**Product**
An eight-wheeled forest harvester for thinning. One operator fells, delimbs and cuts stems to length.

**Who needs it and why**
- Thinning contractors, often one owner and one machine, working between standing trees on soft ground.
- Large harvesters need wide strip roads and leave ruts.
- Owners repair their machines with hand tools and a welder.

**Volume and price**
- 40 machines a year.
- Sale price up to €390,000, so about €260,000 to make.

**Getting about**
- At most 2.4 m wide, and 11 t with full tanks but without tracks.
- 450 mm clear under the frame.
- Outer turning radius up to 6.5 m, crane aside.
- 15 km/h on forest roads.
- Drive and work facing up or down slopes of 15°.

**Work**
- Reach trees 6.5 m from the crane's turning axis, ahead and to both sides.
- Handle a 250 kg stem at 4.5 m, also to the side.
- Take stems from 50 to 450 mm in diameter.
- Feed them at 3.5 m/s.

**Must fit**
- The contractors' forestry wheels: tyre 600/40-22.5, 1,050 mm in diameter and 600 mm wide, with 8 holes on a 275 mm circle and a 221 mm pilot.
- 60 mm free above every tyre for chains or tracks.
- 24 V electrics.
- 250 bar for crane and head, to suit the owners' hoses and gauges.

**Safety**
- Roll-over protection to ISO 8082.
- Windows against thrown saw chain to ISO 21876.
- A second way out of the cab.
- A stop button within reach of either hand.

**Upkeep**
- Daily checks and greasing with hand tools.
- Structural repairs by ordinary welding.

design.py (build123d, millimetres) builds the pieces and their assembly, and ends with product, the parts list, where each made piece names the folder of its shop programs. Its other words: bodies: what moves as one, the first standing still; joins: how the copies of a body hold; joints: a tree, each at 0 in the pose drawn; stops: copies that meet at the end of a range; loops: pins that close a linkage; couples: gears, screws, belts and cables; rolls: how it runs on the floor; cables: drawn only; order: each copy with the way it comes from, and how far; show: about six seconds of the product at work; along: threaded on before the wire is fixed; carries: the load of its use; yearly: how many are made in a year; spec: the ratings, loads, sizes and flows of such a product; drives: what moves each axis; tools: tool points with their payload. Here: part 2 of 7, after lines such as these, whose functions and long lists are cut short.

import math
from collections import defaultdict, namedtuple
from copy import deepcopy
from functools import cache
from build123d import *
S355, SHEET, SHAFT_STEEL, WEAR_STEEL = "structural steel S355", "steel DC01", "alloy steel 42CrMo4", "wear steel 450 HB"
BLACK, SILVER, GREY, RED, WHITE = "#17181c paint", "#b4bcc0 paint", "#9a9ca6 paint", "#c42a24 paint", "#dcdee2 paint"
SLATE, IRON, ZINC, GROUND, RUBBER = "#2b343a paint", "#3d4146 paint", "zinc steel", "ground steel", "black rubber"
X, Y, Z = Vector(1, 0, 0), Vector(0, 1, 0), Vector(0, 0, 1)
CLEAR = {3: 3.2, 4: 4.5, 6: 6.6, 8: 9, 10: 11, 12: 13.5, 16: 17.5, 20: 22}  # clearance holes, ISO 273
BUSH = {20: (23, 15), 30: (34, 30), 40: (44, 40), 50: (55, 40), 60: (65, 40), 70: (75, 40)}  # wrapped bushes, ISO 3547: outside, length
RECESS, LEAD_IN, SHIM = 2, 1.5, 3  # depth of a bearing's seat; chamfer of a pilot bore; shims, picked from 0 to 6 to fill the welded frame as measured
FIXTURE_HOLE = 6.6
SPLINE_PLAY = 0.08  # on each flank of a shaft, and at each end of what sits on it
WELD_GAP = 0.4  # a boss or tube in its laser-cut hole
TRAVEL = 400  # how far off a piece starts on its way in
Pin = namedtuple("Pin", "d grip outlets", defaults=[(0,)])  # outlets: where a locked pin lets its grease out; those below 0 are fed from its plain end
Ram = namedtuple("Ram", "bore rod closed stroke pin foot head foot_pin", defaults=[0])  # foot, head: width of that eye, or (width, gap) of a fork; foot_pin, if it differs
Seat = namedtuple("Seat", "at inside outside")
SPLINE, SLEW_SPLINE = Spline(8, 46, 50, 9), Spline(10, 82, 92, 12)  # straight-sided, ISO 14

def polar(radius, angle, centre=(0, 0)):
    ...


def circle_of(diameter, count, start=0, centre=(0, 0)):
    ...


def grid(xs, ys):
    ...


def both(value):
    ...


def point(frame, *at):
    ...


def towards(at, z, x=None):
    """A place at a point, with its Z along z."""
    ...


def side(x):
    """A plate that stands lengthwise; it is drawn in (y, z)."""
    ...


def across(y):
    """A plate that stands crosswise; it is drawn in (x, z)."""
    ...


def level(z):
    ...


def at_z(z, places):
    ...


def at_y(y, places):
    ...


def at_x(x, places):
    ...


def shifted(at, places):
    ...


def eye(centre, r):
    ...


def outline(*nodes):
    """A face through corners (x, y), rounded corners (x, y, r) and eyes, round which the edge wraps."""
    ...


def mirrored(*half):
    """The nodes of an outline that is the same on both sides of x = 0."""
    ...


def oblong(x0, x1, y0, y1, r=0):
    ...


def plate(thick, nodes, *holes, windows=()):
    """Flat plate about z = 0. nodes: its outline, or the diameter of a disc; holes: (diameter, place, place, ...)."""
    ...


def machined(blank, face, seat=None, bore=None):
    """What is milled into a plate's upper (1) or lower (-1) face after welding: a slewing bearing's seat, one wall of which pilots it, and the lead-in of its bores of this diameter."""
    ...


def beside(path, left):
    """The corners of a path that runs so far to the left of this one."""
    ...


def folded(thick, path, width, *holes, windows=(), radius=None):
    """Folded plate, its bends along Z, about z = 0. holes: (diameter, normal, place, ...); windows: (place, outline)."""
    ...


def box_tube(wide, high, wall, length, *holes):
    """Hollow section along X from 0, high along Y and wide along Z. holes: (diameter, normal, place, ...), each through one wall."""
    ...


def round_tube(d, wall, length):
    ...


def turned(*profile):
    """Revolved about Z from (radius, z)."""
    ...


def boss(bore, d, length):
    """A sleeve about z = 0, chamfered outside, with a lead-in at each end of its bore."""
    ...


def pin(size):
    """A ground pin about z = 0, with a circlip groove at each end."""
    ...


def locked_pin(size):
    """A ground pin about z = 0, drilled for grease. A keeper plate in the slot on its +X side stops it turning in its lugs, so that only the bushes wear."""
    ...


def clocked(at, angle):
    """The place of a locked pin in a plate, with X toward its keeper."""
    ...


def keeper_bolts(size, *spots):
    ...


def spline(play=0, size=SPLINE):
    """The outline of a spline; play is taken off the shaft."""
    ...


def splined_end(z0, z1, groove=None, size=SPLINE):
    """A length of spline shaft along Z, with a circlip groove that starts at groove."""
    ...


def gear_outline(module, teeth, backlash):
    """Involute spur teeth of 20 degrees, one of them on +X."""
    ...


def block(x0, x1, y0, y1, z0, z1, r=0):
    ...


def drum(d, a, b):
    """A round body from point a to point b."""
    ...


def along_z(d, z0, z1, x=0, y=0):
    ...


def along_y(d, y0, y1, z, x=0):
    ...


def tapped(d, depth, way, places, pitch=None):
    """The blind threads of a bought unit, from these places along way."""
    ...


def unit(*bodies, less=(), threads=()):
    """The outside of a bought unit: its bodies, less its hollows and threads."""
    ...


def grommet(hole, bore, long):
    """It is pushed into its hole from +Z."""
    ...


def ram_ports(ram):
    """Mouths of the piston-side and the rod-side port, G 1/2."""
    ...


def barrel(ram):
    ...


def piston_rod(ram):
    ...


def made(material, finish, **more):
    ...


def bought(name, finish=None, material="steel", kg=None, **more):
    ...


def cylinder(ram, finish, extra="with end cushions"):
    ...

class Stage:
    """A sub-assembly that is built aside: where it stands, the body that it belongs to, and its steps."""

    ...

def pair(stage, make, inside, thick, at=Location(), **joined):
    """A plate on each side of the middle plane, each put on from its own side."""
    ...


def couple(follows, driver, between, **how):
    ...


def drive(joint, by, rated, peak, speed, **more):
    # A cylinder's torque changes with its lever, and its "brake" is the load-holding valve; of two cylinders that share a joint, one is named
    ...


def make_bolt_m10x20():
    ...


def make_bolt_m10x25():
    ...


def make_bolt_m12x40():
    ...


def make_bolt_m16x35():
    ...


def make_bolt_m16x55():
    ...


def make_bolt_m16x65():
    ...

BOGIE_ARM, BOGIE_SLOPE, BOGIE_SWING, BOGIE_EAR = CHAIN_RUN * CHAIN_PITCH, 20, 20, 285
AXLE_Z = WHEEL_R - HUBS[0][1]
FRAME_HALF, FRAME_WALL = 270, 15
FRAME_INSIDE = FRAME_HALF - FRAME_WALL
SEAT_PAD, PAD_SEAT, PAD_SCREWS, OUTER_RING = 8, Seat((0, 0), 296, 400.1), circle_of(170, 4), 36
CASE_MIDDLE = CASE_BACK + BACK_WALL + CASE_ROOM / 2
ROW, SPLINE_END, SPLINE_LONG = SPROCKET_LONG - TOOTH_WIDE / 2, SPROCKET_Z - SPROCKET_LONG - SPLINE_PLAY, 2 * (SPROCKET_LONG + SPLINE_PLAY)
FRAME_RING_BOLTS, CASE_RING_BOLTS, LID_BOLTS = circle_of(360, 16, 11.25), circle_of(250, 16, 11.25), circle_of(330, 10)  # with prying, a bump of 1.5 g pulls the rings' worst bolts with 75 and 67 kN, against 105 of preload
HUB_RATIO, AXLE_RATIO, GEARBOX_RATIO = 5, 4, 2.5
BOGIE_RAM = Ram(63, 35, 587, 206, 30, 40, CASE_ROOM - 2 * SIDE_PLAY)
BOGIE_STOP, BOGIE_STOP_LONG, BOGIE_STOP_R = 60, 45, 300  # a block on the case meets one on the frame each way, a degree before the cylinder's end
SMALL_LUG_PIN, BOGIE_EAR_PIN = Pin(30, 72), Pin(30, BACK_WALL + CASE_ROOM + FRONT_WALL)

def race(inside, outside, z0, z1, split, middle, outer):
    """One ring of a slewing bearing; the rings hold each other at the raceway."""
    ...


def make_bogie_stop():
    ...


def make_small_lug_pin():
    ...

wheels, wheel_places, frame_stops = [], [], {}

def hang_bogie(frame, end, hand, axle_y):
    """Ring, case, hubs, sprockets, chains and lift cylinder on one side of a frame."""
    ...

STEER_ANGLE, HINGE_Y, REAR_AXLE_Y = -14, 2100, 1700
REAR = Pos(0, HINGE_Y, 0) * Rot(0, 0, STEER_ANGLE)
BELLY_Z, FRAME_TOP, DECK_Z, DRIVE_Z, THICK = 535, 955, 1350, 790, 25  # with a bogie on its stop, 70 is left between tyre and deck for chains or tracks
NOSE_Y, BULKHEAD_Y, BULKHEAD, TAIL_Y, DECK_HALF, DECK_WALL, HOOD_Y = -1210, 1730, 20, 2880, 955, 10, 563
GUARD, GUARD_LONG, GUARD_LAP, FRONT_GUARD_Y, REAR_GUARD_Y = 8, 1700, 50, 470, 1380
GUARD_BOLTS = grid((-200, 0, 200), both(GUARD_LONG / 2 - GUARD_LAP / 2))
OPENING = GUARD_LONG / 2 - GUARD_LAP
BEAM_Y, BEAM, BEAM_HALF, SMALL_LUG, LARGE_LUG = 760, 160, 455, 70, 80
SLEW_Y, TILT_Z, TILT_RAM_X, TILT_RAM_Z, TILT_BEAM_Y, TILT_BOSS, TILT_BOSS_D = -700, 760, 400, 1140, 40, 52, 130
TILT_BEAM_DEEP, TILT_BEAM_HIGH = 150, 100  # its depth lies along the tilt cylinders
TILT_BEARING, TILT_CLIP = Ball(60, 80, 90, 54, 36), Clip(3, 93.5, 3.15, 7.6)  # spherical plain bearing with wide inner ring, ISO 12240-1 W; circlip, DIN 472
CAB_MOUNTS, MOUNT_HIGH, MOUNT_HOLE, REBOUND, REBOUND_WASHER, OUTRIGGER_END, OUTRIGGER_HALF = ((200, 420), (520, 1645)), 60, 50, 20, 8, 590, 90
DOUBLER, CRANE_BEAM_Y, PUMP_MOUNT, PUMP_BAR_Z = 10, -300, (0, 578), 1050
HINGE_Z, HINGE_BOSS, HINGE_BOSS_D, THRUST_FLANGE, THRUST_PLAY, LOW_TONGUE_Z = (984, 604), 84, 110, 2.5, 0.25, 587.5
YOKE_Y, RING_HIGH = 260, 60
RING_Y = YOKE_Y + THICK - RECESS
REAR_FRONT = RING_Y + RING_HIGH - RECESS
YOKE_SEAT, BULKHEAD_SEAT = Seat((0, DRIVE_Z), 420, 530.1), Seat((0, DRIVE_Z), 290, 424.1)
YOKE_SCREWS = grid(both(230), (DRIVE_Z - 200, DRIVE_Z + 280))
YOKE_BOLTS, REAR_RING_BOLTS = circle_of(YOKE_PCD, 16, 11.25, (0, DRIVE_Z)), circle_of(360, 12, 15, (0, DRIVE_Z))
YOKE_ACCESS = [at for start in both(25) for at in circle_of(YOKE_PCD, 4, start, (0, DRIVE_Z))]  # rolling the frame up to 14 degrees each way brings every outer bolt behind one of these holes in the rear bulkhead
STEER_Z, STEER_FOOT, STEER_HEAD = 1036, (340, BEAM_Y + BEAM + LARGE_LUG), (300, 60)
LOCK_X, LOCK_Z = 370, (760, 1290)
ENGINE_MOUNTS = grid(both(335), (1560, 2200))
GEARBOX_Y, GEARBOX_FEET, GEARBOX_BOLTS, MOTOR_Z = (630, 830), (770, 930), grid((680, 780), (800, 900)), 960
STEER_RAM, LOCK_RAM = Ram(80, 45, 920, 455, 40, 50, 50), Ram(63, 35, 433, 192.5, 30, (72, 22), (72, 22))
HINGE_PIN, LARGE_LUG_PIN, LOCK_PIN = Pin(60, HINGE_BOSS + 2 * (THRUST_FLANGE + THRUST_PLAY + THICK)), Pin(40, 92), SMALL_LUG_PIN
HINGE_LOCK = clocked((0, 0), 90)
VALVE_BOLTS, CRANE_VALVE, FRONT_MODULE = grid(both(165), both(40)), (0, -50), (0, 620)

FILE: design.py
BRAKE_VALVE, TRAVEL_MODULE, LEVEL_SENSOR = (-680, 2715), (680, 2720), (0, 720)
TANK_X, TANK_WIDE, TANK_HIGH, TANK_Y, FUEL_LONG, OIL_LONG = 658, 450, 400, 680, 1400, 760  # 245 l and 135 l
BATTERY_AT, UREA_AT, REAR_MODULE, REAR_VALVE, SWITCH_AT, COOLER_Y = (-660, 1750), (670, 2330), (-660, 2250), (-680, 2520), (-660, 2070), 2715
TANK_DRAIN_Y = 710  # from a tank's front end
STRAP_BOLTS, UREA_BOLTS, COOLER_BOLTS = grid(both(40), both(215)), grid(both(100), both(110)), grid(both(380), (COOLER_Y - 45, COOLER_Y + 45))
CLEAT_INSET, BEAM_WALL, HOSE_HOLE = 32, 10, 60
CLEAT_BOLTS, MODULE_BOLTS = grid((435, 830), (HOOD_Y + CLEAT_INSET, TAIL_Y - CLEAT_INSET)), grid(both(115), both(40))
SWITCH_BOLTS, REAR_HOSE_HOLE = grid(both(45), [0]), (2340, 1190)


def tank_bolts(hand, long):
    return grid([hand * TANK_X + x for x in both(170)], (TANK_Y - 30, TANK_Y + long + 30))


def axle_holes(y):
    return (120, (y, AXLE_Z)), (CLEAR[16], *shifted((y, AXLE_Z), FRAME_RING_BOLTS))


@made(S355, SLATE)
def make_front_side():
    ear, top = TILT_BEAM_Y + TILT_BEAM_DEEP, TILT_RAM_Z + TILT_BEAM_HIGH / 2
    return plate(FRAME_WALL, ((NOSE_Y, 650, 30), (-1090, BELLY_Z, 30), (BULKHEAD_Y + BULKHEAD, BELLY_Z), (BULKHEAD_Y + BULKHEAD, FRAME_TOP), (260, FRAME_TOP, 40), (ear + 30, top, 15), (ear, top),
                              (ear, top - TILT_BEAM_HIGH), (TILT_BEAM_Y, top - TILT_BEAM_HIGH), (0, FRAME_TOP, 40), (-170, FRAME_TOP, 30), (-260, 835, 50), (-370, 835, 100), (-580, 900, 200), (-1000, 870, 200), (NOSE_Y, 800, 10)),
                 *axle_holes(0), (TILT_BOSS_D + WELD_GAP, (SLEW_Y, TILT_Z)))


@made(S355, SLATE)
def make_bogie_seat():
    return machined(plate(SEAT_PAD, 410, (120, (0, 0)), (CLEAR[16], *FRAME_RING_BOLTS), (FIXTURE_HOLE, *PAD_SCREWS)), 1, PAD_SEAT)


def doubler(*rear):
    """From the tilt pin over the side's waist: the crane's 175 kN on one pin bends side and doublers with 160 MPa at most."""
    return plate(DOUBLER, (eye((SLEW_Y, TILT_Z), 110), (-580, 890, 200), (-370, 827, 100), (-256, 827, 50), *rear), (TILT_BOSS_D + WELD_GAP, (SLEW_Y, TILT_Z)), (416, (0, AXLE_Z)))


@made(S355, SLATE)
def make_outer_doubler():
    return doubler((-166, 947, 20), (-110, 947), (-110, BELLY_Z + 8), (-560, BELLY_Z + 8, 100))


@made(S355, SLATE)
def make_inner_doubler():
    return doubler((-177, 932, 20), (-130, 932), (-130, AXLE_Z), (-204, AXLE_Z), (-204, BELLY_Z + FRAME_WALL), (-560, BELLY_Z + FRAME_WALL, 100))


@made(S355, SLATE)
def make_nose():
    z = BELLY_Z + FRAME_WALL / 2
    return folded(FRAME_WALL, ((NOSE_Y + FRAME_WALL / 2, 800), (NOSE_Y + FRAME_WALL / 2, 654), (-1086, z), (FRONT_GUARD_Y - OPENING, z)), 2 * FRAME_INSIDE,
                  (10, Y, *[(FRONT_GUARD_Y + y, z, x) for x, y in GUARD_BOLTS if y < 0]),
                  windows=[(side(0).inverse() * across(NOSE_Y + FRAME_WALL / 2), oblong(-130, 130, 760, 840, 20))])  # the slew drive dips into this notch


@made(S355, SLATE)
def make_tow_eye():  # it spans the frame, so that the pull goes into the sides
    return plate(THICK, ((-FRAME_INSIDE, 0), (FRAME_INSIDE, 0), (FRAME_INSIDE, 25, 10), eye((0, 55), 45), (-FRAME_INSIDE, 25, 10)), (45, (0, 55)))


def belly(start, end, middle):
    return plate(FRAME_WALL, oblong(*both(FRAME_INSIDE), start, end), (10, *[at for at in shifted((0, middle), GUARD_BOLTS) if start < at[1] < end]))


@made(S355, SLATE)
def make_front_belly():
    return belly(FRONT_GUARD_Y + OPENING, BULKHEAD_Y, FRONT_GUARD_Y)


@made(S355, SLATE)
def make_rear_belly():
    return belly(REAR_FRONT + BULKHEAD, REAR_GUARD_Y - OPENING, REAR_GUARD_Y)


@made(S355, SLATE)
def make_belly_guard():
    return plate(GUARD, oblong(*both(FRAME_HALF), *both(GUARD_LONG / 2), 20), (CLEAR[10], *GUARD_BOLTS), (30, *grid([0], both(500))))


@made(S355, SLATE)
def make_crane_beam():  # a closed tube, which ties the sides against each other when the crane works sideways; the hoses run over it
    return box_tube(BEAM, BEAM, BEAM_WALL, 2 * (FRAME_INSIDE - DOUBLER))


@made(S355, SLATE)
def make_hinge_bulkhead():
    return plate(BULKHEAD, oblong(*both(FRAME_INSIDE), BELLY_Z, FRAME_TOP), (170, (0, DRIVE_Z)))


SUPPORT_Y, SUPPORT_BOLTS = 1150, both(100)


@made(S355, SLATE)
def make_front_deck():
    return plate(FRAME_WALL, oblong(*both(FRAME_INSIDE), -165, BEAM_Y + BEAM), (MOUNT_HOLE, *grid(both(CAB_MOUNTS[0][0]), [CAB_MOUNTS[0][1]])),
                 (10, *shifted(CRANE_VALVE, VALVE_BOLTS)), (6, *shifted(FRONT_MODULE, MODULE_BOLTS), *shifted(LEVEL_SENSOR, SWITCH_BOLTS)), windows=[oblong(-130, 130, 200, 530, 40)])


@made(S355, SLATE)
def make_upper_tongue():
    start, end = BEAM_Y + BEAM, BULKHEAD_Y + BULKHEAD
    return plate(THICK, ((-FRAME_HALF, start), (FRAME_HALF, start), (FRAME_HALF, end, 100), eye((0, HINGE_Y), 95), (-FRAME_HALF, end, 100)),
                 (HINGE_BOSS_D + WELD_GAP, (0, HINGE_Y)), (CLEAR[12], *grid(SUPPORT_BOLTS, [SUPPORT_Y])), windows=[oblong(-150, 150, 1290, 1650, 50)])


@made(S355, SLATE)
def make_lower_tongue():
    end = BULKHEAD_Y + BULKHEAD
    return plate(THICK, ((-FRAME_INSIDE, end), (FRAME_INSIDE, end), eye((0, HINGE_Y), 95)), (HINGE_BOSS_D + WELD_GAP, (0, HINGE_Y)))


@made(S355, SLATE)
def make_tongue_web():
    end, low = BULKHEAD_Y + BULKHEAD, LOW_TONGUE_Z + THICK / 2
    return plate(15, ((end, low), (end + 200, low), (end + 70, 700, 80), (end + 70, 860, 80), (end + 200, FRAME_TOP), (end, FRAME_TOP)))


@made(S355, SLATE)
def make_hinge_boss():
    return boss(BUSH[60][0], HINGE_BOSS_D, HINGE_BOSS)


@bought(f"flanged bronze bush 60 x 65 x 40, flange 90 x {THRUST_FLANGE}, with grease pockets", "bronze", "phosphor bronze")
def make_hinge_bush():  # its flange carries the weight that passes between the frames
    outside, long = BUSH[60]
    return turned((30, THRUST_FLANGE - long), (outside / 2, THRUST_FLANGE - long), (outside / 2, 0), (45, 0), (45, THRUST_FLANGE), (30, THRUST_FLANGE))


@made(S355, SLATE)
def make_tilt_boss():
    grooves = [along_z(TILT_CLIP.groove, z, z + math.copysign(TILT_CLIP.slot, z)) for z in both(TILT_BEARING.outer / 2)]
    return unit(boss(TILT_BEARING.outside, TILT_BOSS_D, TILT_BOSS), less=grooves)


# The crane works on each with 120 kN, and its cylinders can raise 175.
TILT_BEARING_NAME = "spherical plain bearing GEM 60 ES-2RS, 60 x 90 x 54, steel on steel, sealed both sides, with grease groove, 245 kN moving, 1220 kN at rest"


def tilt_ball(play):
    return Solid.make_sphere(TILT_BEARING.sphere / 2 + play)


@bought(TILT_BEARING_NAME, "grey steel", "bearing steel")
def make_tilt_bearing_outer():  # its lip seals aren't drawn
    return unit(along_z(TILT_BEARING.outside, *both(TILT_BEARING.outer / 2)), less=[tilt_ball(0.1)])


@bought(TILT_BEARING_NAME, GROUND, "bearing steel")
def make_tilt_bearing_inner():
    return unit(along_z(69, *both(TILT_BEARING.inner / 2)), tilt_ball(0), less=[along_z(TILT_BEARING.d, *both(TILT_BEARING.sphere))])


@bought("retaining ring for a 90 bore, 3 thick, groove 93.5 x 3.15", "blackened spring steel", "spring steel")
def make_bore_circlip_90():
    return unit(round_tube(TILT_CLIP.groove, TILT_CLIP.wide, TILT_CLIP.thick), less=[block(-10, 10, 0, TILT_CLIP.groove, *both(TILT_CLIP.thick))])


@made(S355, SLATE)
def make_bogie_beam():
    return box_tube(BEAM, BEAM, BEAM_WALL, 2 * BEAM_HALF)


@made(S355, SLATE)
def make_tilt_beam():
    return box_tube(TILT_BEAM_HIGH, TILT_BEAM_DEEP, BEAM_WALL, 2 * BEAM_HALF + 20)


@made(S355, SLATE)
def make_small_lug():
    return plate(15, (eye((0, 0), 34), (-SMALL_LUG, 50), (-SMALL_LUG, -50)), (SMALL_LUG_PIN.d, (0, 0)))


@made(S355, SLATE)
def make_large_lug():
    return plate(20, (eye((0, 0), 42), (-LARGE_LUG, 36), (-LARGE_LUG, -36)), (LARGE_LUG_PIN.d, (0, 0)))


@made(S355, SLATE)
def make_outrigger():
    return plate(FRAME_WALL, oblong(FRAME_HALF, OUTRIGGER_END, *both(OUTRIGGER_HALF)), (MOUNT_HOLE, (CAB_MOUNTS[1][0], 0)))


@made(S355, SLATE)
def make_outrigger_web():
    top, low = FRAME_TOP - FRAME_WALL, BELLY_Z + 10
    return plate(10, ((FRAME_HALF, low), (FRAME_HALF + 30, low, 10), (OUTRIGGER_END - 8, top - 60, 10), (OUTRIGGER_END - 8, top), (FRAME_HALF, top)))


# An M20 through each cab mount clamps its steel sleeve between the cab's foot and a washer under the frame: it holds 250 kN, and a roll-over (ISO 8082) asks 95
@bought("captive cab mount 100 x 60, rubber on a steel sleeve for M20", RUBBER, kg=1.2)
def make_cab_mount():
    bore, low, spigot = CLEAR[20] / 2, -FRAME_WALL - REBOUND, MOUNT_HOLE / 2 - 0.2
    return turned((bore, low), (17, low), (17, -FRAME_WALL), (spigot, -FRAME_WALL), (spigot, 0), (50, 0), (44, 16), (44, MOUNT_HIGH - 16), (48, MOUNT_HIGH - 6), (48, MOUNT_HIGH), (bore, MOUNT_HIGH))


@bought(f"rebound cushion 100 x {REBOUND} for a captive cab mount, on its {REBOUND_WASHER} mm steel washer", RUBBER, kg=0.7)
def make_rebound_cushion():
    bore, low = CLEAR[20] / 2, -REBOUND - REBOUND_WASHER
    return turned((bore, low), (50, low), (50, -REBOUND), (45, 0), (17.2, 0), (17.2, -REBOUND), (bore, -REBOUND))


@made(S355, SLATE)
def make_pump_bar():
    return plate(FRAME_WALL, oblong(*both(FRAME_INSIDE), -45, 45), (CLEAR[16], (0, 0)))


MOUNT_THREADS = [*tapped(16, 29, Z, [(0, 0, 0)]), *tapped(16, 26, -Z, [(0, 0, MOUNT_HIGH)])]


@bought("rubber-metal mount 100 x 60, M16 in both steel plates", RUBBER, kg=1.3, threads=MOUNT_THREADS)
def make_rubber_mount():
    return unit(turned((0, 0), (50, 0), (50, 6), (44, 16), (44, MOUNT_HIGH - 16), (50, MOUNT_HIGH - 6), (50, MOUNT_HIGH), (0, MOUNT_HIGH)), threads=MOUNT_THREADS)


@made(S355, SLATE)
def make_yoke_plate():
    blank = plate(THICK, mirrored((170, 520, 30), (405, 625, 20), (405, 720, 60), (355, 1090, 20)), (300, (0, DRIVE_Z)), (16, *YOKE_BOLTS), (FIXTURE_HOLE, *YOKE_SCREWS))
    return machined(blank, -1, YOKE_SEAT)


@made(S355, SLATE)
def make_yoke_fork():
    return plate(THICK, (eye((0, 0), 75), (135, YOKE_Y), (-135, YOKE_Y)), (HINGE_PIN.d, (0, 0)), (10, *keeper_bolts(HINGE_PIN, HINGE_LOCK)))


@made(S355, SLATE)
def make_steering_ear():
    return plate(20, (eye((0, 0), 42), (STEER_HEAD[1] - YOKE_Y, 48), (STEER_HEAD[1] - YOKE_Y, -48)), (LARGE_LUG_PIN.d, (0, 0)))


@made(S355, SLATE)
def make_steering_bridge():  # the two upper ears as one beam, which takes the cylinders' push off the yoke plate
    return plate(20, mirrored((STEER_HEAD[0] + 48, YOKE_Y), eye(STEER_HEAD, 42), (215, 140, 50)), (LARGE_LUG_PIN.d, *grid(both(STEER_HEAD[0]), STEER_HEAD[1:])))


@made(S355, SLATE)
def make_lock_ear():
    return plate(BULKHEAD, (eye((0, 0), 30), (-35, -130), (35, -130)), (LOCK_PIN.d, (0, 0)))


@made(S355, SLATE)
def make_lock_ear_stay():
    return plate(THICK, oblong(YOKE_Y + THICK, REAR_FRONT, LOCK_Z[0] - 130, LOCK_Z[0] - 40))


CENTRE_RING = "slewing bearing 310 x 530 x 60, four-point ball, sealed"
CENTRE_RING_THREADS = tapped(16, 40, -Z, at_z(RING_HIGH, shifted((0, -DRIVE_Z), REAR_RING_BOLTS)))


@bought(CENTRE_RING, BLACK, "bearing steel")
def make_centre_ring_outer():
    return unit(race(155, 265, 0, 45, 212, 25, True), less=[drum(CLEAR[16], at, Vector(at) + Z * 45) for at in at_z(0, shifted((0, -DRIVE_Z), YOKE_BOLTS))])


@bought(CENTRE_RING, GROUND, "bearing steel", threads=CENTRE_RING_THREADS)
def make_centre_ring_inner():
    return unit(race(155, 265, 5, RING_HIGH, 212, 25, False), threads=CENTRE_RING_THREADS)


@made(S355, SLATE)
def make_rear_bulkhead():  # a lock cylinder's 75 kN bends its horn with 130 MPa
    top = LOCK_Z[1]
    horn = (FRAME_HALF, 940, 200), (312, 1130, 200), (312, top - 32, 25), eye((LOCK_X, top), 32), (240, top + 100, 60), (135, top + 70, 30), (135, 1100, 80)
    blank = plate(BULKHEAD, mirrored((FRAME_HALF, BELLY_Z), *horn), (300, (0, DRIVE_Z)), (CLEAR[16], *REAR_RING_BOLTS), (36, *YOKE_ACCESS),
                  (LOCK_PIN.d, *grid(both(LOCK_X), [top])), (FIXTURE_HOLE, *YOKE_SCREWS))
    return machined(blank, 1, BULKHEAD_SEAT)


@made(S355, SLATE)
def make_rear_side():
    start, top, beam = REAR_FRONT + BULKHEAD, DECK_Z - DECK_WALL, REAR_AXLE_Y + BEAM_Y
    return plate(FRAME_WALL, ((start, BELLY_Z), (2480, BELLY_Z, 30), (TAIL_Y, 795, 30), (TAIL_Y, top), (HOOD_Y - 20, top, 10), (start, 1190)),
                 *axle_holes(REAR_AXLE_Y), (CLEAR[16], *GEARBOX_BOLTS), (HOSE_HOLE, REAR_HOSE_HOLE),
                 windows=[oblong(beam - 0.2, beam + BEAM + 0.2, FRAME_TOP - 0.2, FRAME_TOP + BEAM + 0.2, 2 * BEAM_WALL)])


@bought(f"push-in hose grommet for a {HOSE_HOLE} hole", RUBBER, "rubber EPDM")
def make_hose_grommet():
    return grommet(HOSE_HOLE, HOSE_HOLE - 8, FRAME_WALL + 3)


@made(S355, SLATE)
def make_tail():
    z = BELLY_Z + FRAME_WALL / 2
    return folded(FRAME_WALL, ((REAR_GUARD_Y + OPENING, z), (2476, z), (TAIL_Y - FRAME_WALL / 2, 800), (TAIL_Y - FRAME_WALL / 2, DECK_Z - DECK_WALL)), 2 * FRAME_INSIDE,
                  (10, Y, *[(REAR_GUARD_Y + y, z, x) for x, y in GUARD_BOLTS if y > 0]))


@made(S355, SLATE)
def make_deck_knee():
    top = DECK_Z - DECK_WALL
    return plate(8, ((FRAME_HALF, top - 155), (FRAME_HALF + 40, top - 155, 20), (DECK_HALF - 20, top - 40, 10), (DECK_HALF - 20, top), (FRAME_HALF, top)))


def deck(hand, threads, *holes):
    mine = lambda places: [at for at in places if at[0] * hand > 0]
    return plate(DECK_WALL, oblong(*sorted((hand * FRAME_INSIDE, hand * DECK_HALF)), HOOD_Y, TAIL_Y), (CLEAR[16], *mine(ENGINE_MOUNTS)), (CLEAR[10], *mine(COOLER_BOLTS)),
                 (CLEAR[8], *[(hand * x, y) for x, y in CLEAT_BOLTS]), (60, (hand * TANK_X, TANK_Y + TANK_DRAIN_Y)), (8, *threads), *holes)


@made(S355, SLATE)
def make_left_deck():
    return deck(1, tank_bolts(1, FUEL_LONG), (CLEAR[8], *shifted(UREA_AT, UREA_BOLTS)), (6, *shifted(TRAVEL_MODULE, MODULE_BOLTS)))


@made(S355, SLATE)
def make_right_deck():
    return deck(-1, [*tank_bolts(-1, OIL_LONG), *shifted(BATTERY_AT, STRAP_BOLTS)],
                (6, *shifted(REAR_MODULE, MODULE_BOLTS), *shifted(SWITCH_AT, SWITCH_BOLTS)), (10, *shifted(REAR_VALVE, VALVE_BOLTS), *shifted(BRAKE_VALVE, VALVE_BOLTS)))


@made(SHAFT_STEEL, GROUND)
def make_hinge_pin():
    return locked_pin(HINGE_PIN)


@made(SHAFT_STEEL, GROUND)
def make_large_lug_pin():
    return pin(LARGE_LUG_PIN)


@cylinder(STEER_RAM, BLACK)
def make_steering_barrel():
    return barrel(STEER_RAM)


@cylinder(STEER_RAM, "chrome")
def make_steering_rod():
    return piston_rod(STEER_RAM)


LOCK_VALVE = "with flanged seat valve, coil 24 V 0.75 A, that shuts both ports when the current is off"
LOCK_COIL = (115, 60, 0)  # the middle of its plug


@cylinder(LOCK_RAM, BLACK, LOCK_VALVE)
def make_lock_barrel():
    (x, y, _), (first, last) = LOCK_COIL, (at[0] for at in ram_ports(LOCK_RAM))
    return unit(barrel(LOCK_RAM), block(first + 12, last - 12, 33, 41, -12, 12), block(x + 50, x + 120, 33, y + 20, -22, 22, 2), drum(36, LOCK_COIL, (x + 50, y, 0)))


@cylinder(LOCK_RAM, "chrome", LOCK_VALVE)
def make_lock_rod():
    return piston_rod(LOCK_RAM)


# Axles and shafts. An axle is drawn about its middle, its pinion toward +y; a shaft along Z.
AXLE = f"axle gearbox: hypoid {AXLE_RATIO}:1, locking differential, wet multi-disc service and spring parking brakes"
PINION_Z, PINION_FACE, FLANGE, FLANGE_D, FLANGE_BOLTS = DRIVE_Z - AXLE_Z, 330, 12, 120, circle_of(101.5, 8, 22.5)  # cardan flange 120, ISO 7646
SPIGOT_D, SPIGOT, UNIT_HALF = 75, 2, FRAME_INSIDE - SHIM
AXLE_FLANGE_X = 220


def flange_threads(y, way, z=0):
    return tapped(10, FLANGE, way, at_y(y, shifted((0, z), FLANGE_BOLTS)))


def spigot_seat(at, way):
    return drum(SPIGOT_D, at, Vector(at) + way * (SPIGOT + 0.5))


@made(S355, ZINC)
def make_axle_shim():
    return plate(SHIM, 390, (300, (0, 0)), (CLEAR[16], *FRAME_RING_BOLTS))


@made(S355, ZINC)
def make_gearbox_shim():
    return plate(SHIM, oblong(GEARBOX_Y[0] + 20, GEARBOX_Y[1] - 20, *GEARBOX_FEET, 5), (CLEAR[16], *GEARBOX_BOLTS))


@bought(AXLE, IRON, "ductile iron", 125)
def make_axle_housing():
    return unit(drum(310, (-115, 0, 0), (115, 0, 0)), drum(200, *[(x, 0, 0) for x in both(AXLE_FLANGE_X)]), drum(150, (0, 0, PINION_Z), (0, 290, PINION_Z)),
                *[drum(390, (hand * AXLE_FLANGE_X, 0, 0), (hand * UNIT_HALF, 0, 0)) for hand in (1, -1)],
                less=[drum(280, (-100, 0, 0), (100, 0, 0)), drum(110.2, (-150.2, 0, 0), (150.2, 0, 0)), drum(60.2, (-FRAME_INSIDE, 0, 0), (FRAME_INSIDE, 0, 0)),
                      drum(55.2, (0, 0, PINION_Z), (0, 290, PINION_Z)), drum(84, (0, 70, PINION_Z), (0, 150, PINION_Z)),
                      *[drum(CLEAR[16], *[(x, *at) for x in both(UNIT_HALF)]) for at in FRAME_RING_BOLTS]])


@bought(AXLE, GROUND, kg=28)
def make_differential():  # it turns as one body, as when it is locked
    return unit(drum(110, (-150, 0, 0), (150, 0, 0)), drum(150, (-75, 0, 0), (75, 0, 0)), drum(265, (-75, 0, 0), (-41, 0, 0)),
                less=[Rot(0, 90 * hand, 0) * extrude(Plane.XY.offset(80) * outline(*spline()), amount=70, dir=Z) for hand in (1, -1)])

@bought(AXLE, GROUND, kg=7, threads=flange_threads(PINION_FACE, -Y, PINION_Z))
def make_axle_pinion():
    on = lambda d, y0, y1: drum(d, (0, y0, PINION_Z), (0, y1, PINION_Z))
    return unit(on(80, 85, 149.5), on(55, 149, PINION_FACE), on(FLANGE_D, PINION_FACE - FLANGE, PINION_FACE), less=[spigot_seat((0, PINION_FACE, PINION_Z), -Y)],
                threads=flange_threads(PINION_FACE, -Y, PINION_Z))


@bought(AXLE, GROUND, kg=7)
def make_half_shaft():
    end = SPLINE_END + SPLINE_LONG
    return unit(splined_end(80, 155), drum(60, (0, 0, 155), (0, 0, SPLINE_END)), splined_end(SPLINE_END, end + 8, end))


def shaft_flange(z, way):
    return unit(drum(FLANGE_D, (0, 0, z), (0, 0, z + way * FLANGE)), along_z(SPIGOT_D - 0.06, z, z - way * SPIGOT),
                less=[drum(CLEAR[10], (x, y, z), (x, y, z + way * FLANGE)) for x, y in FLANGE_BOLTS])


def cardan_shaft(long):
    return [shaft_flange(0, 1), drum(55, (0, 0, FLANGE), (0, 0, long - FLANGE)), *[drum(68, (0, 0, z), (0, 0, z + 80)) for z in (50, long - 130)]]


COUPLING_Y, CROSS_Y = 1700, 150
FRONT_SHAFT, REAR_SHAFT = COUPLING_Y - PINION_FACE, REAR_AXLE_Y - PINION_FACE - GEARBOX_Y[1] - 40
FRONT_SHAFT_NAME, CENTRE_SHAFT = "cardan shaft 1370 long, flanges 120, with support bearing", "double cardan shaft, flanges 120, 45 degrees, sliding middle"
SUPPORT_THREADS = tapped(12, 25, -Z, at_z(FRAME_TOP, grid(SUPPORT_BOLTS, [SUPPORT_Y])))


@bought(FRONT_SHAFT_NAME, BLACK, kg=21)
def make_front_shaft():
    return unit(*cardan_shaft(FRONT_SHAFT), shaft_flange(FRONT_SHAFT, -1), *[drum(68, (0, 0, z - 5), (0, 0, z + 5)) for z in [SUPPORT_Y - PINION_FACE + s for s in both(25.5)]])


@bought(FRONT_SHAFT_NAME, IRON, "ductile iron", threads=SUPPORT_THREADS)
def make_shaft_support():
    axis = [(0, SUPPORT_Y + y, DRIVE_Z) for y in both(20)]
    return unit(drum(130, *axis), block(-20, 20, SUPPORT_Y - 20, SUPPORT_Y + 20, DRIVE_Z, FRAME_TOP), block(-125, 125, SUPPORT_Y - 20, SUPPORT_Y + 20, FRAME_TOP - 30, FRAME_TOP),
                less=[drum(55.2, *axis)], threads=SUPPORT_THREADS)


@bought(f"cardan shaft {REAR_SHAFT} long, flanges 120", BLACK, kg=11)
def make_rear_shaft():
    return unit(*cardan_shaft(REAR_SHAFT), shaft_flange(REAR_SHAFT, -1))


def yoke():
    """The fork of a universal joint: its pins along X at the origin, its shaft toward -Z."""
    return unit(block(-52, 52, -20, 20, -75, -55), *[part for x in (-52, 38) for part in (block(x, x + 14, -20, 20, -60, 0), drum(40, (x, 0, 0), (x + 14, 0, 0)))],
                less=[drum(22.2, (-52, 0, 0), (52, 0, 0))])


FRONT_YOKE, REAR_YOKE = HINGE_Y - CROSS_Y - COUPLING_Y, GEARBOX_Y[0] - 40 - CROSS_Y
FRONT_YOKE_THREADS = tapped(10, FLANGE, Z, at_z(-FRONT_YOKE, FLANGE_BOLTS))


@bought(CENTRE_SHAFT, BLACK, threads=FRONT_YOKE_THREADS)
def make_front_yoke():
    return unit(yoke(), drum(55, (0, 0, -FRONT_YOKE), (0, 0, -60)), drum(FLANGE_D, (0, 0, -FRONT_YOKE), (0, 0, FLANGE - FRONT_YOKE)),
                less=[spigot_seat((0, 0, -FRONT_YOKE), Z)], threads=FRONT_YOKE_THREADS)


@bought(CENTRE_SHAFT, BLACK)
def make_rear_yoke():
    return unit(yoke(), drum(55, (0, 0, FLANGE - REAR_YOKE), (0, 0, -60)), shaft_flange(-REAR_YOKE, 1))


@bought(CENTRE_SHAFT, GROUND)
def make_cardan_cross():
    return unit(drum(22, (-52, 0, 0), (52, 0, 0)), drum(22, (0, -52, 0), (0, 52, 0)), block(-37.9, 37.9, -13, 13, -13, 13), block(-13, 13, -37.9, 37.9, -13, 13))


@bought(CENTRE_SHAFT, BLACK)
def make_cardan_sleeve():
    return unit(yoke(), drum(66, (0, 0, -190), (0, 0, -70)), less=[block(-20, 20, -20, 20, -190, -76)])


@bought(CENTRE_SHAFT, GROUND)
def make_cardan_slider():
    return unit(yoke(), block(-19.9, 19.9, -19.9, 19.9, -192, -70))


GEARBOX, TRAVEL_MOTOR = f"transfer gearbox {GEARBOX_RATIO}:1 with disconnect", "variable bent-axis travel motor 160 cm3, 400 bar, with speed pickup"
SQUARE_FLANGE, SQUARE_PILOT, SQUARE_BOLTS = 200, 180, circle_of(224, 4, 45)  # flange 180 B4, ISO 3019-2
MOTOR_BOLTS = shifted((0, MOTOR_Z), SQUARE_BOLTS)
GEARBOX_THREADS = [*[t for hand in (1, -1) for t in tapped(16, 42, -X * hand, at_x(hand * UNIT_HALF, GEARBOX_BOLTS))], *tapped(16, 40, -Y, at_y(GEARBOX_Y[1], MOTOR_BOLTS))]
OUTPUT_THREADS = [*flange_threads(GEARBOX_Y[0] - 40, Y, DRIVE_Z), *flange_threads(GEARBOX_Y[1] + 40, -Y, DRIVE_Z)]


@bought(GEARBOX, IRON, "cast iron", 75, threads=GEARBOX_THREADS)
def make_gearbox_case():
    y0, y1 = GEARBOX_Y
    return unit(block(-150, 150, y0, y1, 640, 1080, 15), block(-UNIT_HALF, UNIT_HALF, y0 + 20, y1 - 20, *GEARBOX_FEET),
                less=[along_y(250, y0 + 50, y1 - 50, DRIVE_Z), along_y(104, y0 + 50, y1 - 50, MOTOR_Z), along_y(55.2, y0, y1, DRIVE_Z), along_y(70.2, y0 + 20, y1, MOTOR_Z),
                      along_y(SQUARE_PILOT, y1 - 10, y1, MOTOR_Z)], threads=GEARBOX_THREADS)


@bought(GEARBOX, GROUND, kg=22, threads=OUTPUT_THREADS)
def make_gearbox_output():
    y0, y1 = GEARBOX_Y
    return unit(along_y(55, y0 - 40, y1 + 40, DRIVE_Z), along_y(242, y0 + 50.5, y1 - 50.5, DRIVE_Z), *[along_y(FLANGE_D, y, y + FLANGE, DRIVE_Z) for y in (y0 - 40, y1 + 40 - FLANGE)],
                less=[spigot_seat((0, y, DRIVE_Z), way) for y, way in ((y0 - 40, Y), (y1 + 40, -Y))], threads=OUTPUT_THREADS)


@bought(GEARBOX, GROUND, kg=5)
def make_gearbox_input():
    y0, y1 = GEARBOX_Y
    return unit(along_y(70, y0 + 21, y1 - 2, MOTOR_Z), along_y(97, y0 + 50.5, y1 - 50.5, MOTOR_Z), less=[towards((0, y1 - 60, MOTOR_Z), Y, X) * extrude(outline(*spline()), amount=60, dir=Z)])


@bought(TRAVEL_MOTOR, IRON, "cast iron", 58)
def make_travel_motor():
    y, half = GEARBOX_Y[1], SQUARE_FLANGE / 2
    return unit(block(-half, half, y, y + 20, MOTOR_Z - half, MOTOR_Z + half), along_y(SQUARE_PILOT - 0.06, y - 9, y, MOTOR_Z), along_y(140, y + 20, y + 150, MOTOR_Z), drum(135, (0, y + 120, MOTOR_Z), (0, y + 300, MOTOR_Z + 60)),
                block(-68, 68, y + 270, y + 350, MOTOR_Z - 30, MOTOR_Z + 140, 8),
                less=[along_y(80, y - 9, y, MOTOR_Z), along_y(55.2, y, y + 80.5, MOTOR_Z), along_y(90.4, y + 40, y + 80.5, MOTOR_Z), *[along_y(CLEAR[16], y, y + 20, z, x) for x, z in MOTOR_BOLTS]])


@bought(TRAVEL_MOTOR, GROUND)
def make_travel_motor_shaft():
    y = GEARBOX_Y[1]
    return unit(towards((0, y, MOTOR_Z), Y, X) * splined_end(-60, 0), along_y(55, y, y + 80, MOTOR_Z), along_y(90, y + 40.5, y + 80, MOTOR_Z))


def fit_axle(s, end, y, turn, shaft_body):
    at = Pos(0, y, AXLE_Z) * Rot(0, 0, turn)
    parts = s.step([s.copy(make_axle_housing, at), s.copy(make_differential, at, f"{end} axle"), s.copy(make_axle_pinion, at, shaft_body)],
                   [(Y if turn else -Y) * (SPIGOT + 1), -Z * 600])
    s.put_all(make_axle_shim, [side(x) * Pos(y, AXLE_Z) for x in both(UNIT_HALF + SHIM / 2)], -Z)
    s.joint(f"{end} axle", s.body, f"{end} axle", (0, y, AXLE_Z), X)
    s.joint(shaft_body, s.body, shaft_body, (0, y + (-200 if turn else 200), DRIVE_Z), Y)
    couple(f"{end} axle", shaft_body, parts[1:], ratio=1 / AXLE_RATIO, unit=True)
    for hand in (1, -1):
        hang_bogie(s, end, hand, y)


def flange_bolts(s, y, way, body, out):
    for hand in (1, -1):
        s.bolts(make_bolt_m10x25, [(x, y + way.Y * FLANGE, DRIVE_Z + z) for x, z in FLANGE_BOLTS if x * hand > 0], way, body, [way * 27, X * hand * 50, way * 50, out * 700])


def weld_sides(s, make, axle_y, to):
    sides = pair(s.within(side(0)), make, FRAME_INSIDE, FRAME_WALL, weld=to)
    for hand, wall in zip((1, -1), sides):
        s.put(make_bogie_seat, towards((hand * (FRAME_HALF + SEAT_PAD / 2), axle_y, AXLE_Z), X * hand, Y * hand), X * hand, weld=wall)
        for angle in both(BOGIE_SWING):
            at = Pos(hand * FRAME_HALF, axle_y, AXLE_Z) * Rot(angle, 0, 0) * towards((0, BOGIE_STOP_R, math.copysign(BOGIE_STOP, angle)), X * hand, Y)
            frame_stops[s.body, hand, angle] = s.put(make_bogie_stop, at, X * hand, weld=wall)
    return sides


def weld_bogie_beam(s, axle_y, way, sides):
    beam = s.put(make_bogie_beam, Pos(-BEAM_HALF, axle_y + BEAM_Y + BEAM / 2, FRAME_TOP + BEAM / 2), way, weld=sides)
    for x in both(CASE_MIDDLE):
        s.lugs(make_small_lug, (x, axle_y + BEAM_Y - SMALL_LUG, AXLE_Z + BOGIE_EAR), X, -Y, BOGIE_RAM.foot, 15, beam)
    return beam


def fit_mounts(s, spots, z, wall, path=None):
    s.put_all(make_rubber_mount, [Pos(x, y, z) for x, y in spots])
    s.bolts(make_bolt_m16x35, at_z(z - wall, spots), -Z, path=path)


def close_belly(s, middle):
    s.put(make_belly_guard, Pos(0, middle, BELLY_Z - GUARD / 2), -Z)
    s.bolts(make_bolt_m10x20, at_z(BELLY_Z - GUARD, shifted((0, middle), GUARD_BOLTS)), -Z)


def build_front_frame():
    s = Stage("front frame", Location())
    nose = s.put(make_nose, side(0))
    sides = weld_sides(s, make_front_side, 0, nose)
    doublers = [[s.put(make_inner_doubler, side(hand * (FRAME_INSIDE - DOUBLER / 2)), weld=wall), s.put(make_outer_doubler, side(hand * (FRAME_HALF + DOUBLER / 2)), X * hand, weld=wall)]
                for hand, wall in zip((1, -1), sides)]
    s.put(make_tow_eye, Pos(0, NOSE_Y, 725) * Rot(0, 0, 180), -Y, weld=nose)
    s.put(make_crane_beam, Pos(DOUBLER - FRAME_INSIDE, CRANE_BEAM_Y, BELLY_Z + FRAME_WALL + BEAM / 2), weld=[nose, *(inner for inner, _ in doublers)])
    bulkhead = s.put(make_hinge_bulkhead, across(BULKHEAD_Y + BULKHEAD / 2), Y, weld=sides)
    s.put(make_front_belly, level(BELLY_Z + FRAME_WALL / 2), -Z, weld=[*sides, bulkhead])
    s.put(make_front_deck, level(FRAME_TOP - FRAME_WALL / 2), weld=sides)
    beam = weld_bogie_beam(s, 0, Z, sides)
    tongues = [s.put(make_upper_tongue, level(FRAME_TOP + THICK / 2), weld=[*sides, bulkhead]), s.put(make_lower_tongue, level(LOW_TONGUE_Z), Y, weld=bulkhead)]
    s.put_all(make_tongue_web, [side(x) for x in both(120)], Y, weld=[bulkhead, *tongues])
    bosses = [s.put(make_hinge_boss, Pos(0, HINGE_Y, z), way, weld=tongue) for z, way, tongue in zip(HINGE_Z, (Z, -Z), tongues)]
    tilt_beam = s.put(make_tilt_beam, Pos(-BEAM_HALF - 10, TILT_BEAM_Y + TILT_BEAM_DEEP / 2, TILT_RAM_Z), weld=sides)
    pivots = []
    for hand, wall, plates in zip((1, -1), sides, doublers):
        s.lugs(make_large_lug, (hand * STEER_FOOT[0], STEER_FOOT[1], STEER_Z), Z, Y, STEER_RAM.foot, 20, beam)
        s.lugs(make_large_lug, (hand * TILT_RAM_X, TILT_BEAM_Y - LARGE_LUG, TILT_RAM_Z), X, -Y, 50, 20, tilt_beam)
        webs = s.put_all(make_outrigger_web, [towards((0, CAB_MOUNTS[1][1] + y, 0), -Y * hand, X * hand) for y in both(OUTRIGGER_HALF - 20)], X * hand, weld=wall)
        s.put(make_outrigger, towards((0, CAB_MOUNTS[1][1], FRAME_TOP - FRAME_WALL / 2), Z, X * hand), X * hand, weld=[wall, *webs])
        at = (hand * (FRAME_HALF - FRAME_WALL / 2), SLEW_Y, TILT_Z)
        pivots.append((s.put(make_tilt_boss, towards(at, X), X * hand, weld=plates), at, X * hand))
    for holder, at, way in pivots:
        seat = s.within(towards(at, way))
        seat.step([seat.copy(make_tilt_bearing_outer, press=holder), seat.copy(make_tilt_bearing_inner, body="tilt base")], Z)
        for hand in (1, -1):
            s.put(make_bore_circlip_90, towards(at, way * hand) * level((TILT_BEARING.outer + TILT_CLIP.thick) / 2), [way * hand * 40, Z * TRAVEL], snap=holder)
    for holder, z in zip(bosses, HINGE_Z):
        for way in (Z, -Z):
            s.put(make_hinge_bush, towards(Vector(0, HINGE_Y, z) + way * HINGE_BOSS / 2, way), [way * BUSH[60][1], Y * 300], press=holder)
    s.step([s.copy(make_front_shaft, towards((0, PINION_FACE, DRIVE_Z), Y, X), "front shaft"), s.copy(make_shaft_support)], [-Z * 150, -Y * 470, -Z * 500])
    s.bolts(make_bolt_m12x40, at_z(FRAME_TOP + THICK, grid(SUPPORT_BOLTS, [SUPPORT_Y])), Z)
    fit_axle(s, "front", 0, 0, "front shaft")
    flange_bolts(s, PINION_FACE, Y, "front shaft", -Z)
    return s


def build_yoke():
    s = Stage("yoke", REAR)
    back = s.put(make_yoke_plate, across(YOKE_Y + THICK / 2))
    s.put_all(make_yoke_fork, [level(z + rise) for z in HINGE_Z for rise in both(HINGE_PIN.grip / 2 - THICK / 2)], -Y, weld=back)
    ear = LARGE_LUG_PIN.grip / 2 - 10
    s.put(make_steering_bridge, level(STEER_Z + ear), -Y, weld=back)
    for hand in (1, -1):
        s.put(make_steering_ear, towards((hand * STEER_HEAD[0], STEER_HEAD[1], STEER_Z - ear), Z, -Y), -Y, weld=back)
        stay = s.put(make_lock_ear_stay, side(hand * LOCK_X), Y, weld=back)
        s.put(make_lock_ear, Pos(hand * LOCK_X, 0, LOCK_Z[0]) * across(REAR_FRONT + BULKHEAD / 2), Y, weld=stay)
    at = towards((0, RING_Y, DRIVE_Z), Y, X)
    s.step([s.copy(make_centre_ring_outer, at), s.copy(make_centre_ring_inner, at, "rear frame")], Y)
    s.bolts(make_bolt_m16x65, at_y(RING_Y + 45, YOKE_BOLTS), Y)
    return s


def build_rear_frame():
    s = Stage("rear frame", REAR)
    bulkhead = s.put(make_rear_bulkhead, across(REAR_FRONT + BULKHEAD / 2))
    sides = weld_sides(s, make_rear_side, REAR_AXLE_Y, bulkhead)
    s.put(make_pump_bar, Pos(*PUMP_MOUNT, PUMP_BAR_Z - FRAME_WALL / 2), weld=sides)
    s.put(make_rear_belly, level(BELLY_Z + FRAME_WALL / 2), -Z, weld=[*sides, bulkhead])
    s.put(make_tow_eye, Pos(0, TAIL_Y, 900), Y, weld=s.put(make_tail, side(0), Y, weld=sides))
    weld_bogie_beam(s, REAR_AXLE_Y, X, sides)
    decks = []
    for hand, wall, make in zip((1, -1), sides, (make_left_deck, make_right_deck)):
        knees = s.put_all(make_deck_knee, [towards((0, y, 0), -Y * hand, X * hand) for y in (HOOD_Y + 60, REAR_AXLE_Y - 240, TAIL_Y - 70)], X * hand, weld=wall)
        decks.append(s.put(make, level(DECK_Z - DECK_WALL / 2), weld=[wall, *knees]))
        s.put(make_hatch_keeper, Pos(0, HOOD_MIDDLE, 0) * side(hand * (HOOD_HALF - (HATCH_WALL + KEEPER_DEEP) / 2)), weld=decks[-1])
        s.put(make_hose_grommet, towards((hand * FRAME_HALF, *REAR_HOSE_HOLE), X * hand), X * hand, press=wall)
    s.put(make_duct_floor, level(DECK_Z - DUCT_FLOOR / 2), weld=decks)
    fit_mounts(s, ENGINE_MOUNTS, DECK_Z, DECK_WALL)
    fit_mounts(s, [PUMP_MOUNT], PUMP_BAR_Z, FRAME_WALL, [-Z * 100, Y * 100, -Z * 600])
    s.fit(build_yoke(), -Y)
    s.bolts(make_bolt_m16x55, at_y(REAR_FRONT + BULKHEAD, REAR_RING_BOLTS), Y)
    for hand, word in ((1, "left"), (-1, "right")):
        head, foot = ((hand * LOCK_X, REAR_FRONT + BULKHEAD / 2, z) for z in LOCK_Z)
        ram = s.ram(f"{word} lock", LOCK_RAM, (make_lock_barrel, make_lock_rod), ("rear frame", foot), ("yoke", head), -Y * hand, X * hand)
        s.pin(make_small_lug_pin, LOCK_PIN, foot, Y, out=Z * 300)
        s.pin(make_small_lug_pin, LOCK_PIN, head, Y, "yoke", X * hand * 300)
    s.joint("frame roll", "yoke", "rear frame", (0, RING_Y + 25, DRIVE_Z), Y, both(15), holds_by=ram)  # in travel the cylinders' valves are open and the ground rolls it; at rest they lock it, with 47 kN m
    box = s.step([s.copy(make_gearbox_case), s.copy(make_gearbox_output, body="rear shaft"), s.copy(make_gearbox_input, body="travel motor")], -Z)
    for hand in (1, -1):
        s.put(make_gearbox_shim, side(hand * (UNIT_HALF + SHIM / 2)), -Z)
        s.bolts(make_bolt_m16x55, at_x(hand * FRAME_HALF, GEARBOX_BOLTS), X * hand)
    motor = s.step([s.copy(make_travel_motor), s.copy(make_travel_motor_shaft, body="travel motor")], Y)
    for hand in (1, -1):
        s.bolts(make_bolt_m16x55, at_y(GEARBOX_Y[1] + 20, [at for at in MOTOR_BOLTS if at[0] * hand > 0]), Y, path=[Y * 60, X * hand * 60, Z * 500])
    s.joint("travel motor", "rear frame", "travel motor", (0, GEARBOX_Y[1] + 20, MOTOR_Z), Y, after={"frame roll": 0})
    couple("rear shaft", "travel motor", box[1:], ratio=-1 / GEARBOX_RATIO, unit=True)
    drive("travel motor", motor, 800, 950, 27000)  # through 50:1 it pulls 90 kN, or runs 18 km/h swung back to 55 cm3; the brakes are in the axles
    s.put(make_rear_shaft, towards((0, GEARBOX_Y[1] + 40, DRIVE_Z), Y, X), [Y * (SPIGOT + 1), -Z * 600], "rear shaft")
    flange_bolts(s, GEARBOX_Y[1] + 40, Y, "rear shaft", -Z)
    fit_axle(s, "rear", REAR_AXLE_Y, 180, "rear shaft")
    flange_bolts(s, REAR_AXLE_Y - PINION_FACE, -Y, "rear shaft", -Z)
    fit_centre_shaft(s)
    close_belly(s, REAR_GUARD_Y)
    return s


def fit_centre_shaft(rear):
    s = rear.within(REAR.inverse())
    front, back, astern = Vector(0, HINGE_Y - CROSS_Y, DRIVE_Z), point(REAR, 0, CROSS_Y, DRIVE_Z), Vector(rear.way(Y))
    middle, crosswise = (back - front).normalized(), Vector(rear.way(X))
    s.step([s.copy(make_front_yoke, towards(front, Y, X), "front shaft"), s.copy(make_cardan_cross, towards(front, Y, X), "front cross"),
            s.copy(make_cardan_sleeve, towards(front, -middle, Z), "cardan sleeve"), s.copy(make_cardan_slider, towards(back, middle, Z), "cardan slider"),
            s.copy(make_cardan_cross, towards(back, astern, crosswise), "rear cross"), s.copy(make_rear_yoke, towards(back, -astern, crosswise), "rear shaft")], -astern)
    flange_bolts(rear, GEARBOX_Y[0] - 40, -Y, "rear shaft", Z)
    s.joint("front cross", "front shaft", "front cross", front, X)
    s.joint("cardan sleeve", "front cross", "cardan sleeve", front, Z)
    s.joint("cardan slider", "cardan sleeve", "cardan slider", back, middle, (-26, 4), "slide")
    s.joint("rear cross", "cardan slider", "rear cross", back, Z)
    for trunnion in both(45):
        s.loop(["rear cross", "rear shaft"], back + crosswise * trunnion, crosswise)


def join_frames(front, rear):
    front.fit(rear, Y)
    flange_bolts(front, COUPLING_Y, -Y, "front shaft", Z)
    for z, turn in zip(HINGE_Z, (0, 180)):
        front.locked_pin(make_hinge_pin, HINGE_PIN, REAR * level(z) * HINGE_LOCK * Rot(turn, 0, 0), "yoke", X * 400 - Y * 150)
    front.joint("steering", "front frame", "yoke", (0, HINGE_Y, HINGE_Z[0]), Z, (-45 - STEER_ANGLE, 45 - STEER_ANGLE))
    for hand, word in ((1, "left"), (-1, "right")):
        foot, head = (hand * STEER_FOOT[0], STEER_FOOT[1], STEER_Z), point(REAR, hand * STEER_HEAD[0], STEER_HEAD[1], STEER_Z)
        ram = front.ram(f"{word} steering", STEER_RAM, (make_steering_barrel, make_steering_rod), ("front frame", foot), ("yoke", head), Z * hand, -1)
        front.pin(make_large_lug_pin, LARGE_LUG_PIN, foot, Z, out=X * hand * 300)
        front.pin(make_large_lug_pin, LARGE_LUG_PIN, head, Z, "yoke")
    drive("steering", ram, 45000, 60000, 20)


# ---------------------------------------------------------------- Tilt base and slew drive; drawn from the floor under the slew axis

TABLE_TOP, RING_TOP, SLEW_GEAR_HIGH, SLEW_FACE, TABLE_FRONT = 1025, 1110, 70, 80, -565
TABLE_THICK = 30
TABLE_Z = TABLE_TOP - TABLE_THICK
SLEW_ANGLE, SLEW_MODULE, SLEW_TEETH, PINION_TEETH, SLEW_BACKLASH = -68, 6, 102, 25, 0.3  # 72 kN on the teeth
PINION_Y = -SLEW_MODULE * (SLEW_TEETH + PINION_TEETH) / 2
PINION_LOW, PINION_HIGH = RING_TOP - SLEW_FACE, SLEW_FACE - 2
SLEW_OUTER_PCD = 540
SLEW_OUTER_BOLTS, SLEW_INNER_BOLTS = circle_of(SLEW_OUTER_PCD, 24, 7.5), circle_of(390, 30, 6)
SLEW_ACCESS = [polar(SLEW_OUTER_PCD / 2, angle) for angle in (90, 240)]  # as the crane slews between its stops, every outer bolt comes over one of these holes
SLEW_DRIVE_BOLTS, COVER_BOLTS, COVER_WIDE = circle_of(200, 12, 15, (0, PINION_Y)), grid((-160, 0, 160), [TABLE_FRONT + 14]), 420  # the drive's bolts grip 20 kN m, against its 6.1
SLEW_PILOT, SLEW_FLANGE, TABLE_SEAT, FOOT_SEAT = 140, 32, Seat((0, 0), 320, 480.1), Seat((0, 0), 480.3, 630)
TABLE_SCREWS, FOOT_SCREWS = grid(both(200), both(240)), circle_of(300, 4, 45)
SLEW_RANGE, STOP_R, STOP_LUG_HALF, STOP_POST = 120, 329, 35, 110  # a lug on the pedestal meets a post on the table at each end
COVER_PATH = ((TABLE_FRONT + 2, TABLE_TOP + 1.5), (-525, TABLE_TOP + 1.5), (-465, 1145), (-325, 1160))
TILT_RAM, TILT_PIN = Ram(100, 50, 561, 236, 40, 50, 50), Pin(TILT_BEARING.d, TILT_BEARING.inner + 2 * (THRUST_PLAY + 20))  # closed, the cylinders end the backward tilt at 15 degrees, before the drag link meets the cab
TILT_LOCK, SENSING = clocked((0, TILT_Z), 90), "with end cushions, and CAN position and pressure sensors 24 V"


@made(S355, BLACK)
def make_tilt_table():  # tilted back, its rear corners pass inside the bogie cases
    blank = plate(TABLE_THICK, mirrored((290, TABLE_FRONT, 50), (330, -300, 100), (455, -225, 30), (455, 130, 10), (315, 130, 25), (315, 240, 60), (180, 335, 100)), (300, (0, 0)), (SLEW_PILOT, (0, PINION_Y)),
                  (40, *SLEW_ACCESS), (CLEAR[16], *SLEW_INNER_BOLTS), (16, *SLEW_DRIVE_BOLTS), (8, *COVER_BOLTS), (FIXTURE_HOLE, *TABLE_SCREWS))
    return machined(blank, 1, TABLE_SEAT, SLEW_PILOT)


@made(S355, BLACK)
def make_slew_stop():
    face, top = STOP_LUG_HALF, RING_TOP + 20
    return plate(THICK, ((face, TABLE_TOP), (face + STOP_POST, TABLE_TOP), (face + STOP_POST, TABLE_TOP + 15), (face + 40, top, 10), (face, top)))


@made(S355, BLACK)
def make_tilt_cheek():
    return plate(20, ((-190, TABLE_Z), eye((0, TILT_Z), 75), (190, TABLE_Z)), (TILT_PIN.d, (0, TILT_Z)), (10, *keeper_bolts(TILT_PIN, TILT_LOCK)))


@made(S355, BLACK)
def make_tilt_ear():
    return plate(20, ((-200, TABLE_TOP), (120, TABLE_TOP), eye((0, TILT_RAM_Z), 42)), (LARGE_LUG_PIN.d, (0, TILT_RAM_Z)))


@made(SHEET, WHITE)
def make_pinion_cover():
    return folded(3, COVER_PATH, COVER_WIDE, (CLEAR[8], Y, *[(y, COVER_PATH[0][1], x) for x, y in COVER_BOLTS]))


@made(SHEET, SLATE)
def make_pinion_cover_side():
    _, foot, knee, end = beside(COVER_PATH, 1.5)
    return plate(3, ((foot[0], TABLE_TOP + 1), (-305, TABLE_TOP + 1), (-305, 1140, 10), end, (*knee, 9)))


SLEW_RING = f"slewing ring 330 x 624 x 87, four-point ball, sealed, module {SLEW_MODULE}, {SLEW_TEETH} teeth"
SLEW_RACE_THREADS = tapped(16, 40, Z, at_z(TABLE_TOP - RECESS, SLEW_INNER_BOLTS))
SLEW_RACE = (165, 280, 240, 1070)


@bought(SLEW_RING, "grey steel", "bearing steel")
def make_slew_ring_gear():
    inside, outside, split, middle = SLEW_RACE
    with BuildPart() as ring:
        extrude(Plane.XY.offset(RING_TOP - SLEW_FACE) * gear_outline(SLEW_MODULE, SLEW_TEETH, SLEW_BACKLASH), amount=SLEW_FACE, dir=Z)
        with Locations(Pos(0, 0, RING_TOP - SLEW_FACE) * Rot(180, 0, 0)):
            CounterBoreHole(outside - 5, outside + 8, SLEW_FACE - SLEW_GEAR_HIGH)
        add(race(inside, outside, RING_TOP - SLEW_GEAR_HIGH, RING_TOP, split, middle, True))
        with Locations(*at_z(RING_TOP, SLEW_OUTER_BOLTS)):
            Hole(CLEAR[16] / 2)
    return ring.part


@bought(SLEW_RING, GROUND, "bearing steel", threads=SLEW_RACE_THREADS)
def make_slew_ring_race():
    inside, outside, split, middle = SLEW_RACE
    return unit(race(inside, outside, TABLE_TOP - RECESS, RING_TOP - 8, split, middle, False), threads=SLEW_RACE_THREADS)


@made(SHAFT_STEEL, "steel")
def make_slew_pinion():
    with BuildPart() as gear:
        extrude(gear_outline(SLEW_MODULE, PINION_TEETH, SLEW_BACKLASH), amount=PINION_HIGH, dir=Z)
        extrude(outline(*spline(size=SLEW_SPLINE)), amount=PINION_HIGH, dir=Z, mode=Mode.SUBTRACT)
    return gear.part


SLEW_DRIVE = "slew drive: orbital motor 250 cm3, planetary gearbox 7:1, spring brake, crossover relief valves, multi-turn CAN encoder 24 V"


@bought(SLEW_DRIVE, BLACK, "cast iron")
def make_slew_drive():
    on = lambda d, z0, z1: drum(d, (0, 0, z0), (0, 0, z1))
    return unit(on(236, TABLE_Z - SLEW_FLANGE, TABLE_Z), on(SLEW_PILOT - 0.06, TABLE_Z, TABLE_TOP), on(155, 850, TABLE_Z - 10), on(105, 735, 850), along_y(50, 0, 78, 820),
                less=[on(100.2, 900, TABLE_TOP), on(125.4, 899.5, 950.5), *[along_z(CLEAR[16], TABLE_Z - SLEW_FLANGE, TABLE_Z, x, y - PINION_Y) for x, y in SLEW_DRIVE_BOLTS]])


@bought(SLEW_DRIVE, GROUND)
def make_slew_drive_shaft():
    low, top = PINION_LOW - SPLINE_PLAY, PINION_LOW + PINION_HIGH + SPLINE_PLAY
    return unit(along_z(125, 900, 950), along_z(100, 950, low), splined_end(low, top + 9, top, SLEW_SPLINE))


@made(SHAFT_STEEL, GROUND)
def make_tilt_pin():
    return locked_pin(TILT_PIN)


@cylinder(TILT_RAM, BLACK, SENSING)
def make_crane_tilt_barrel():
    return barrel(TILT_RAM)


@cylinder(TILT_RAM, "chrome", SENSING)
def make_crane_tilt_rod():
    return piston_rod(TILT_RAM)
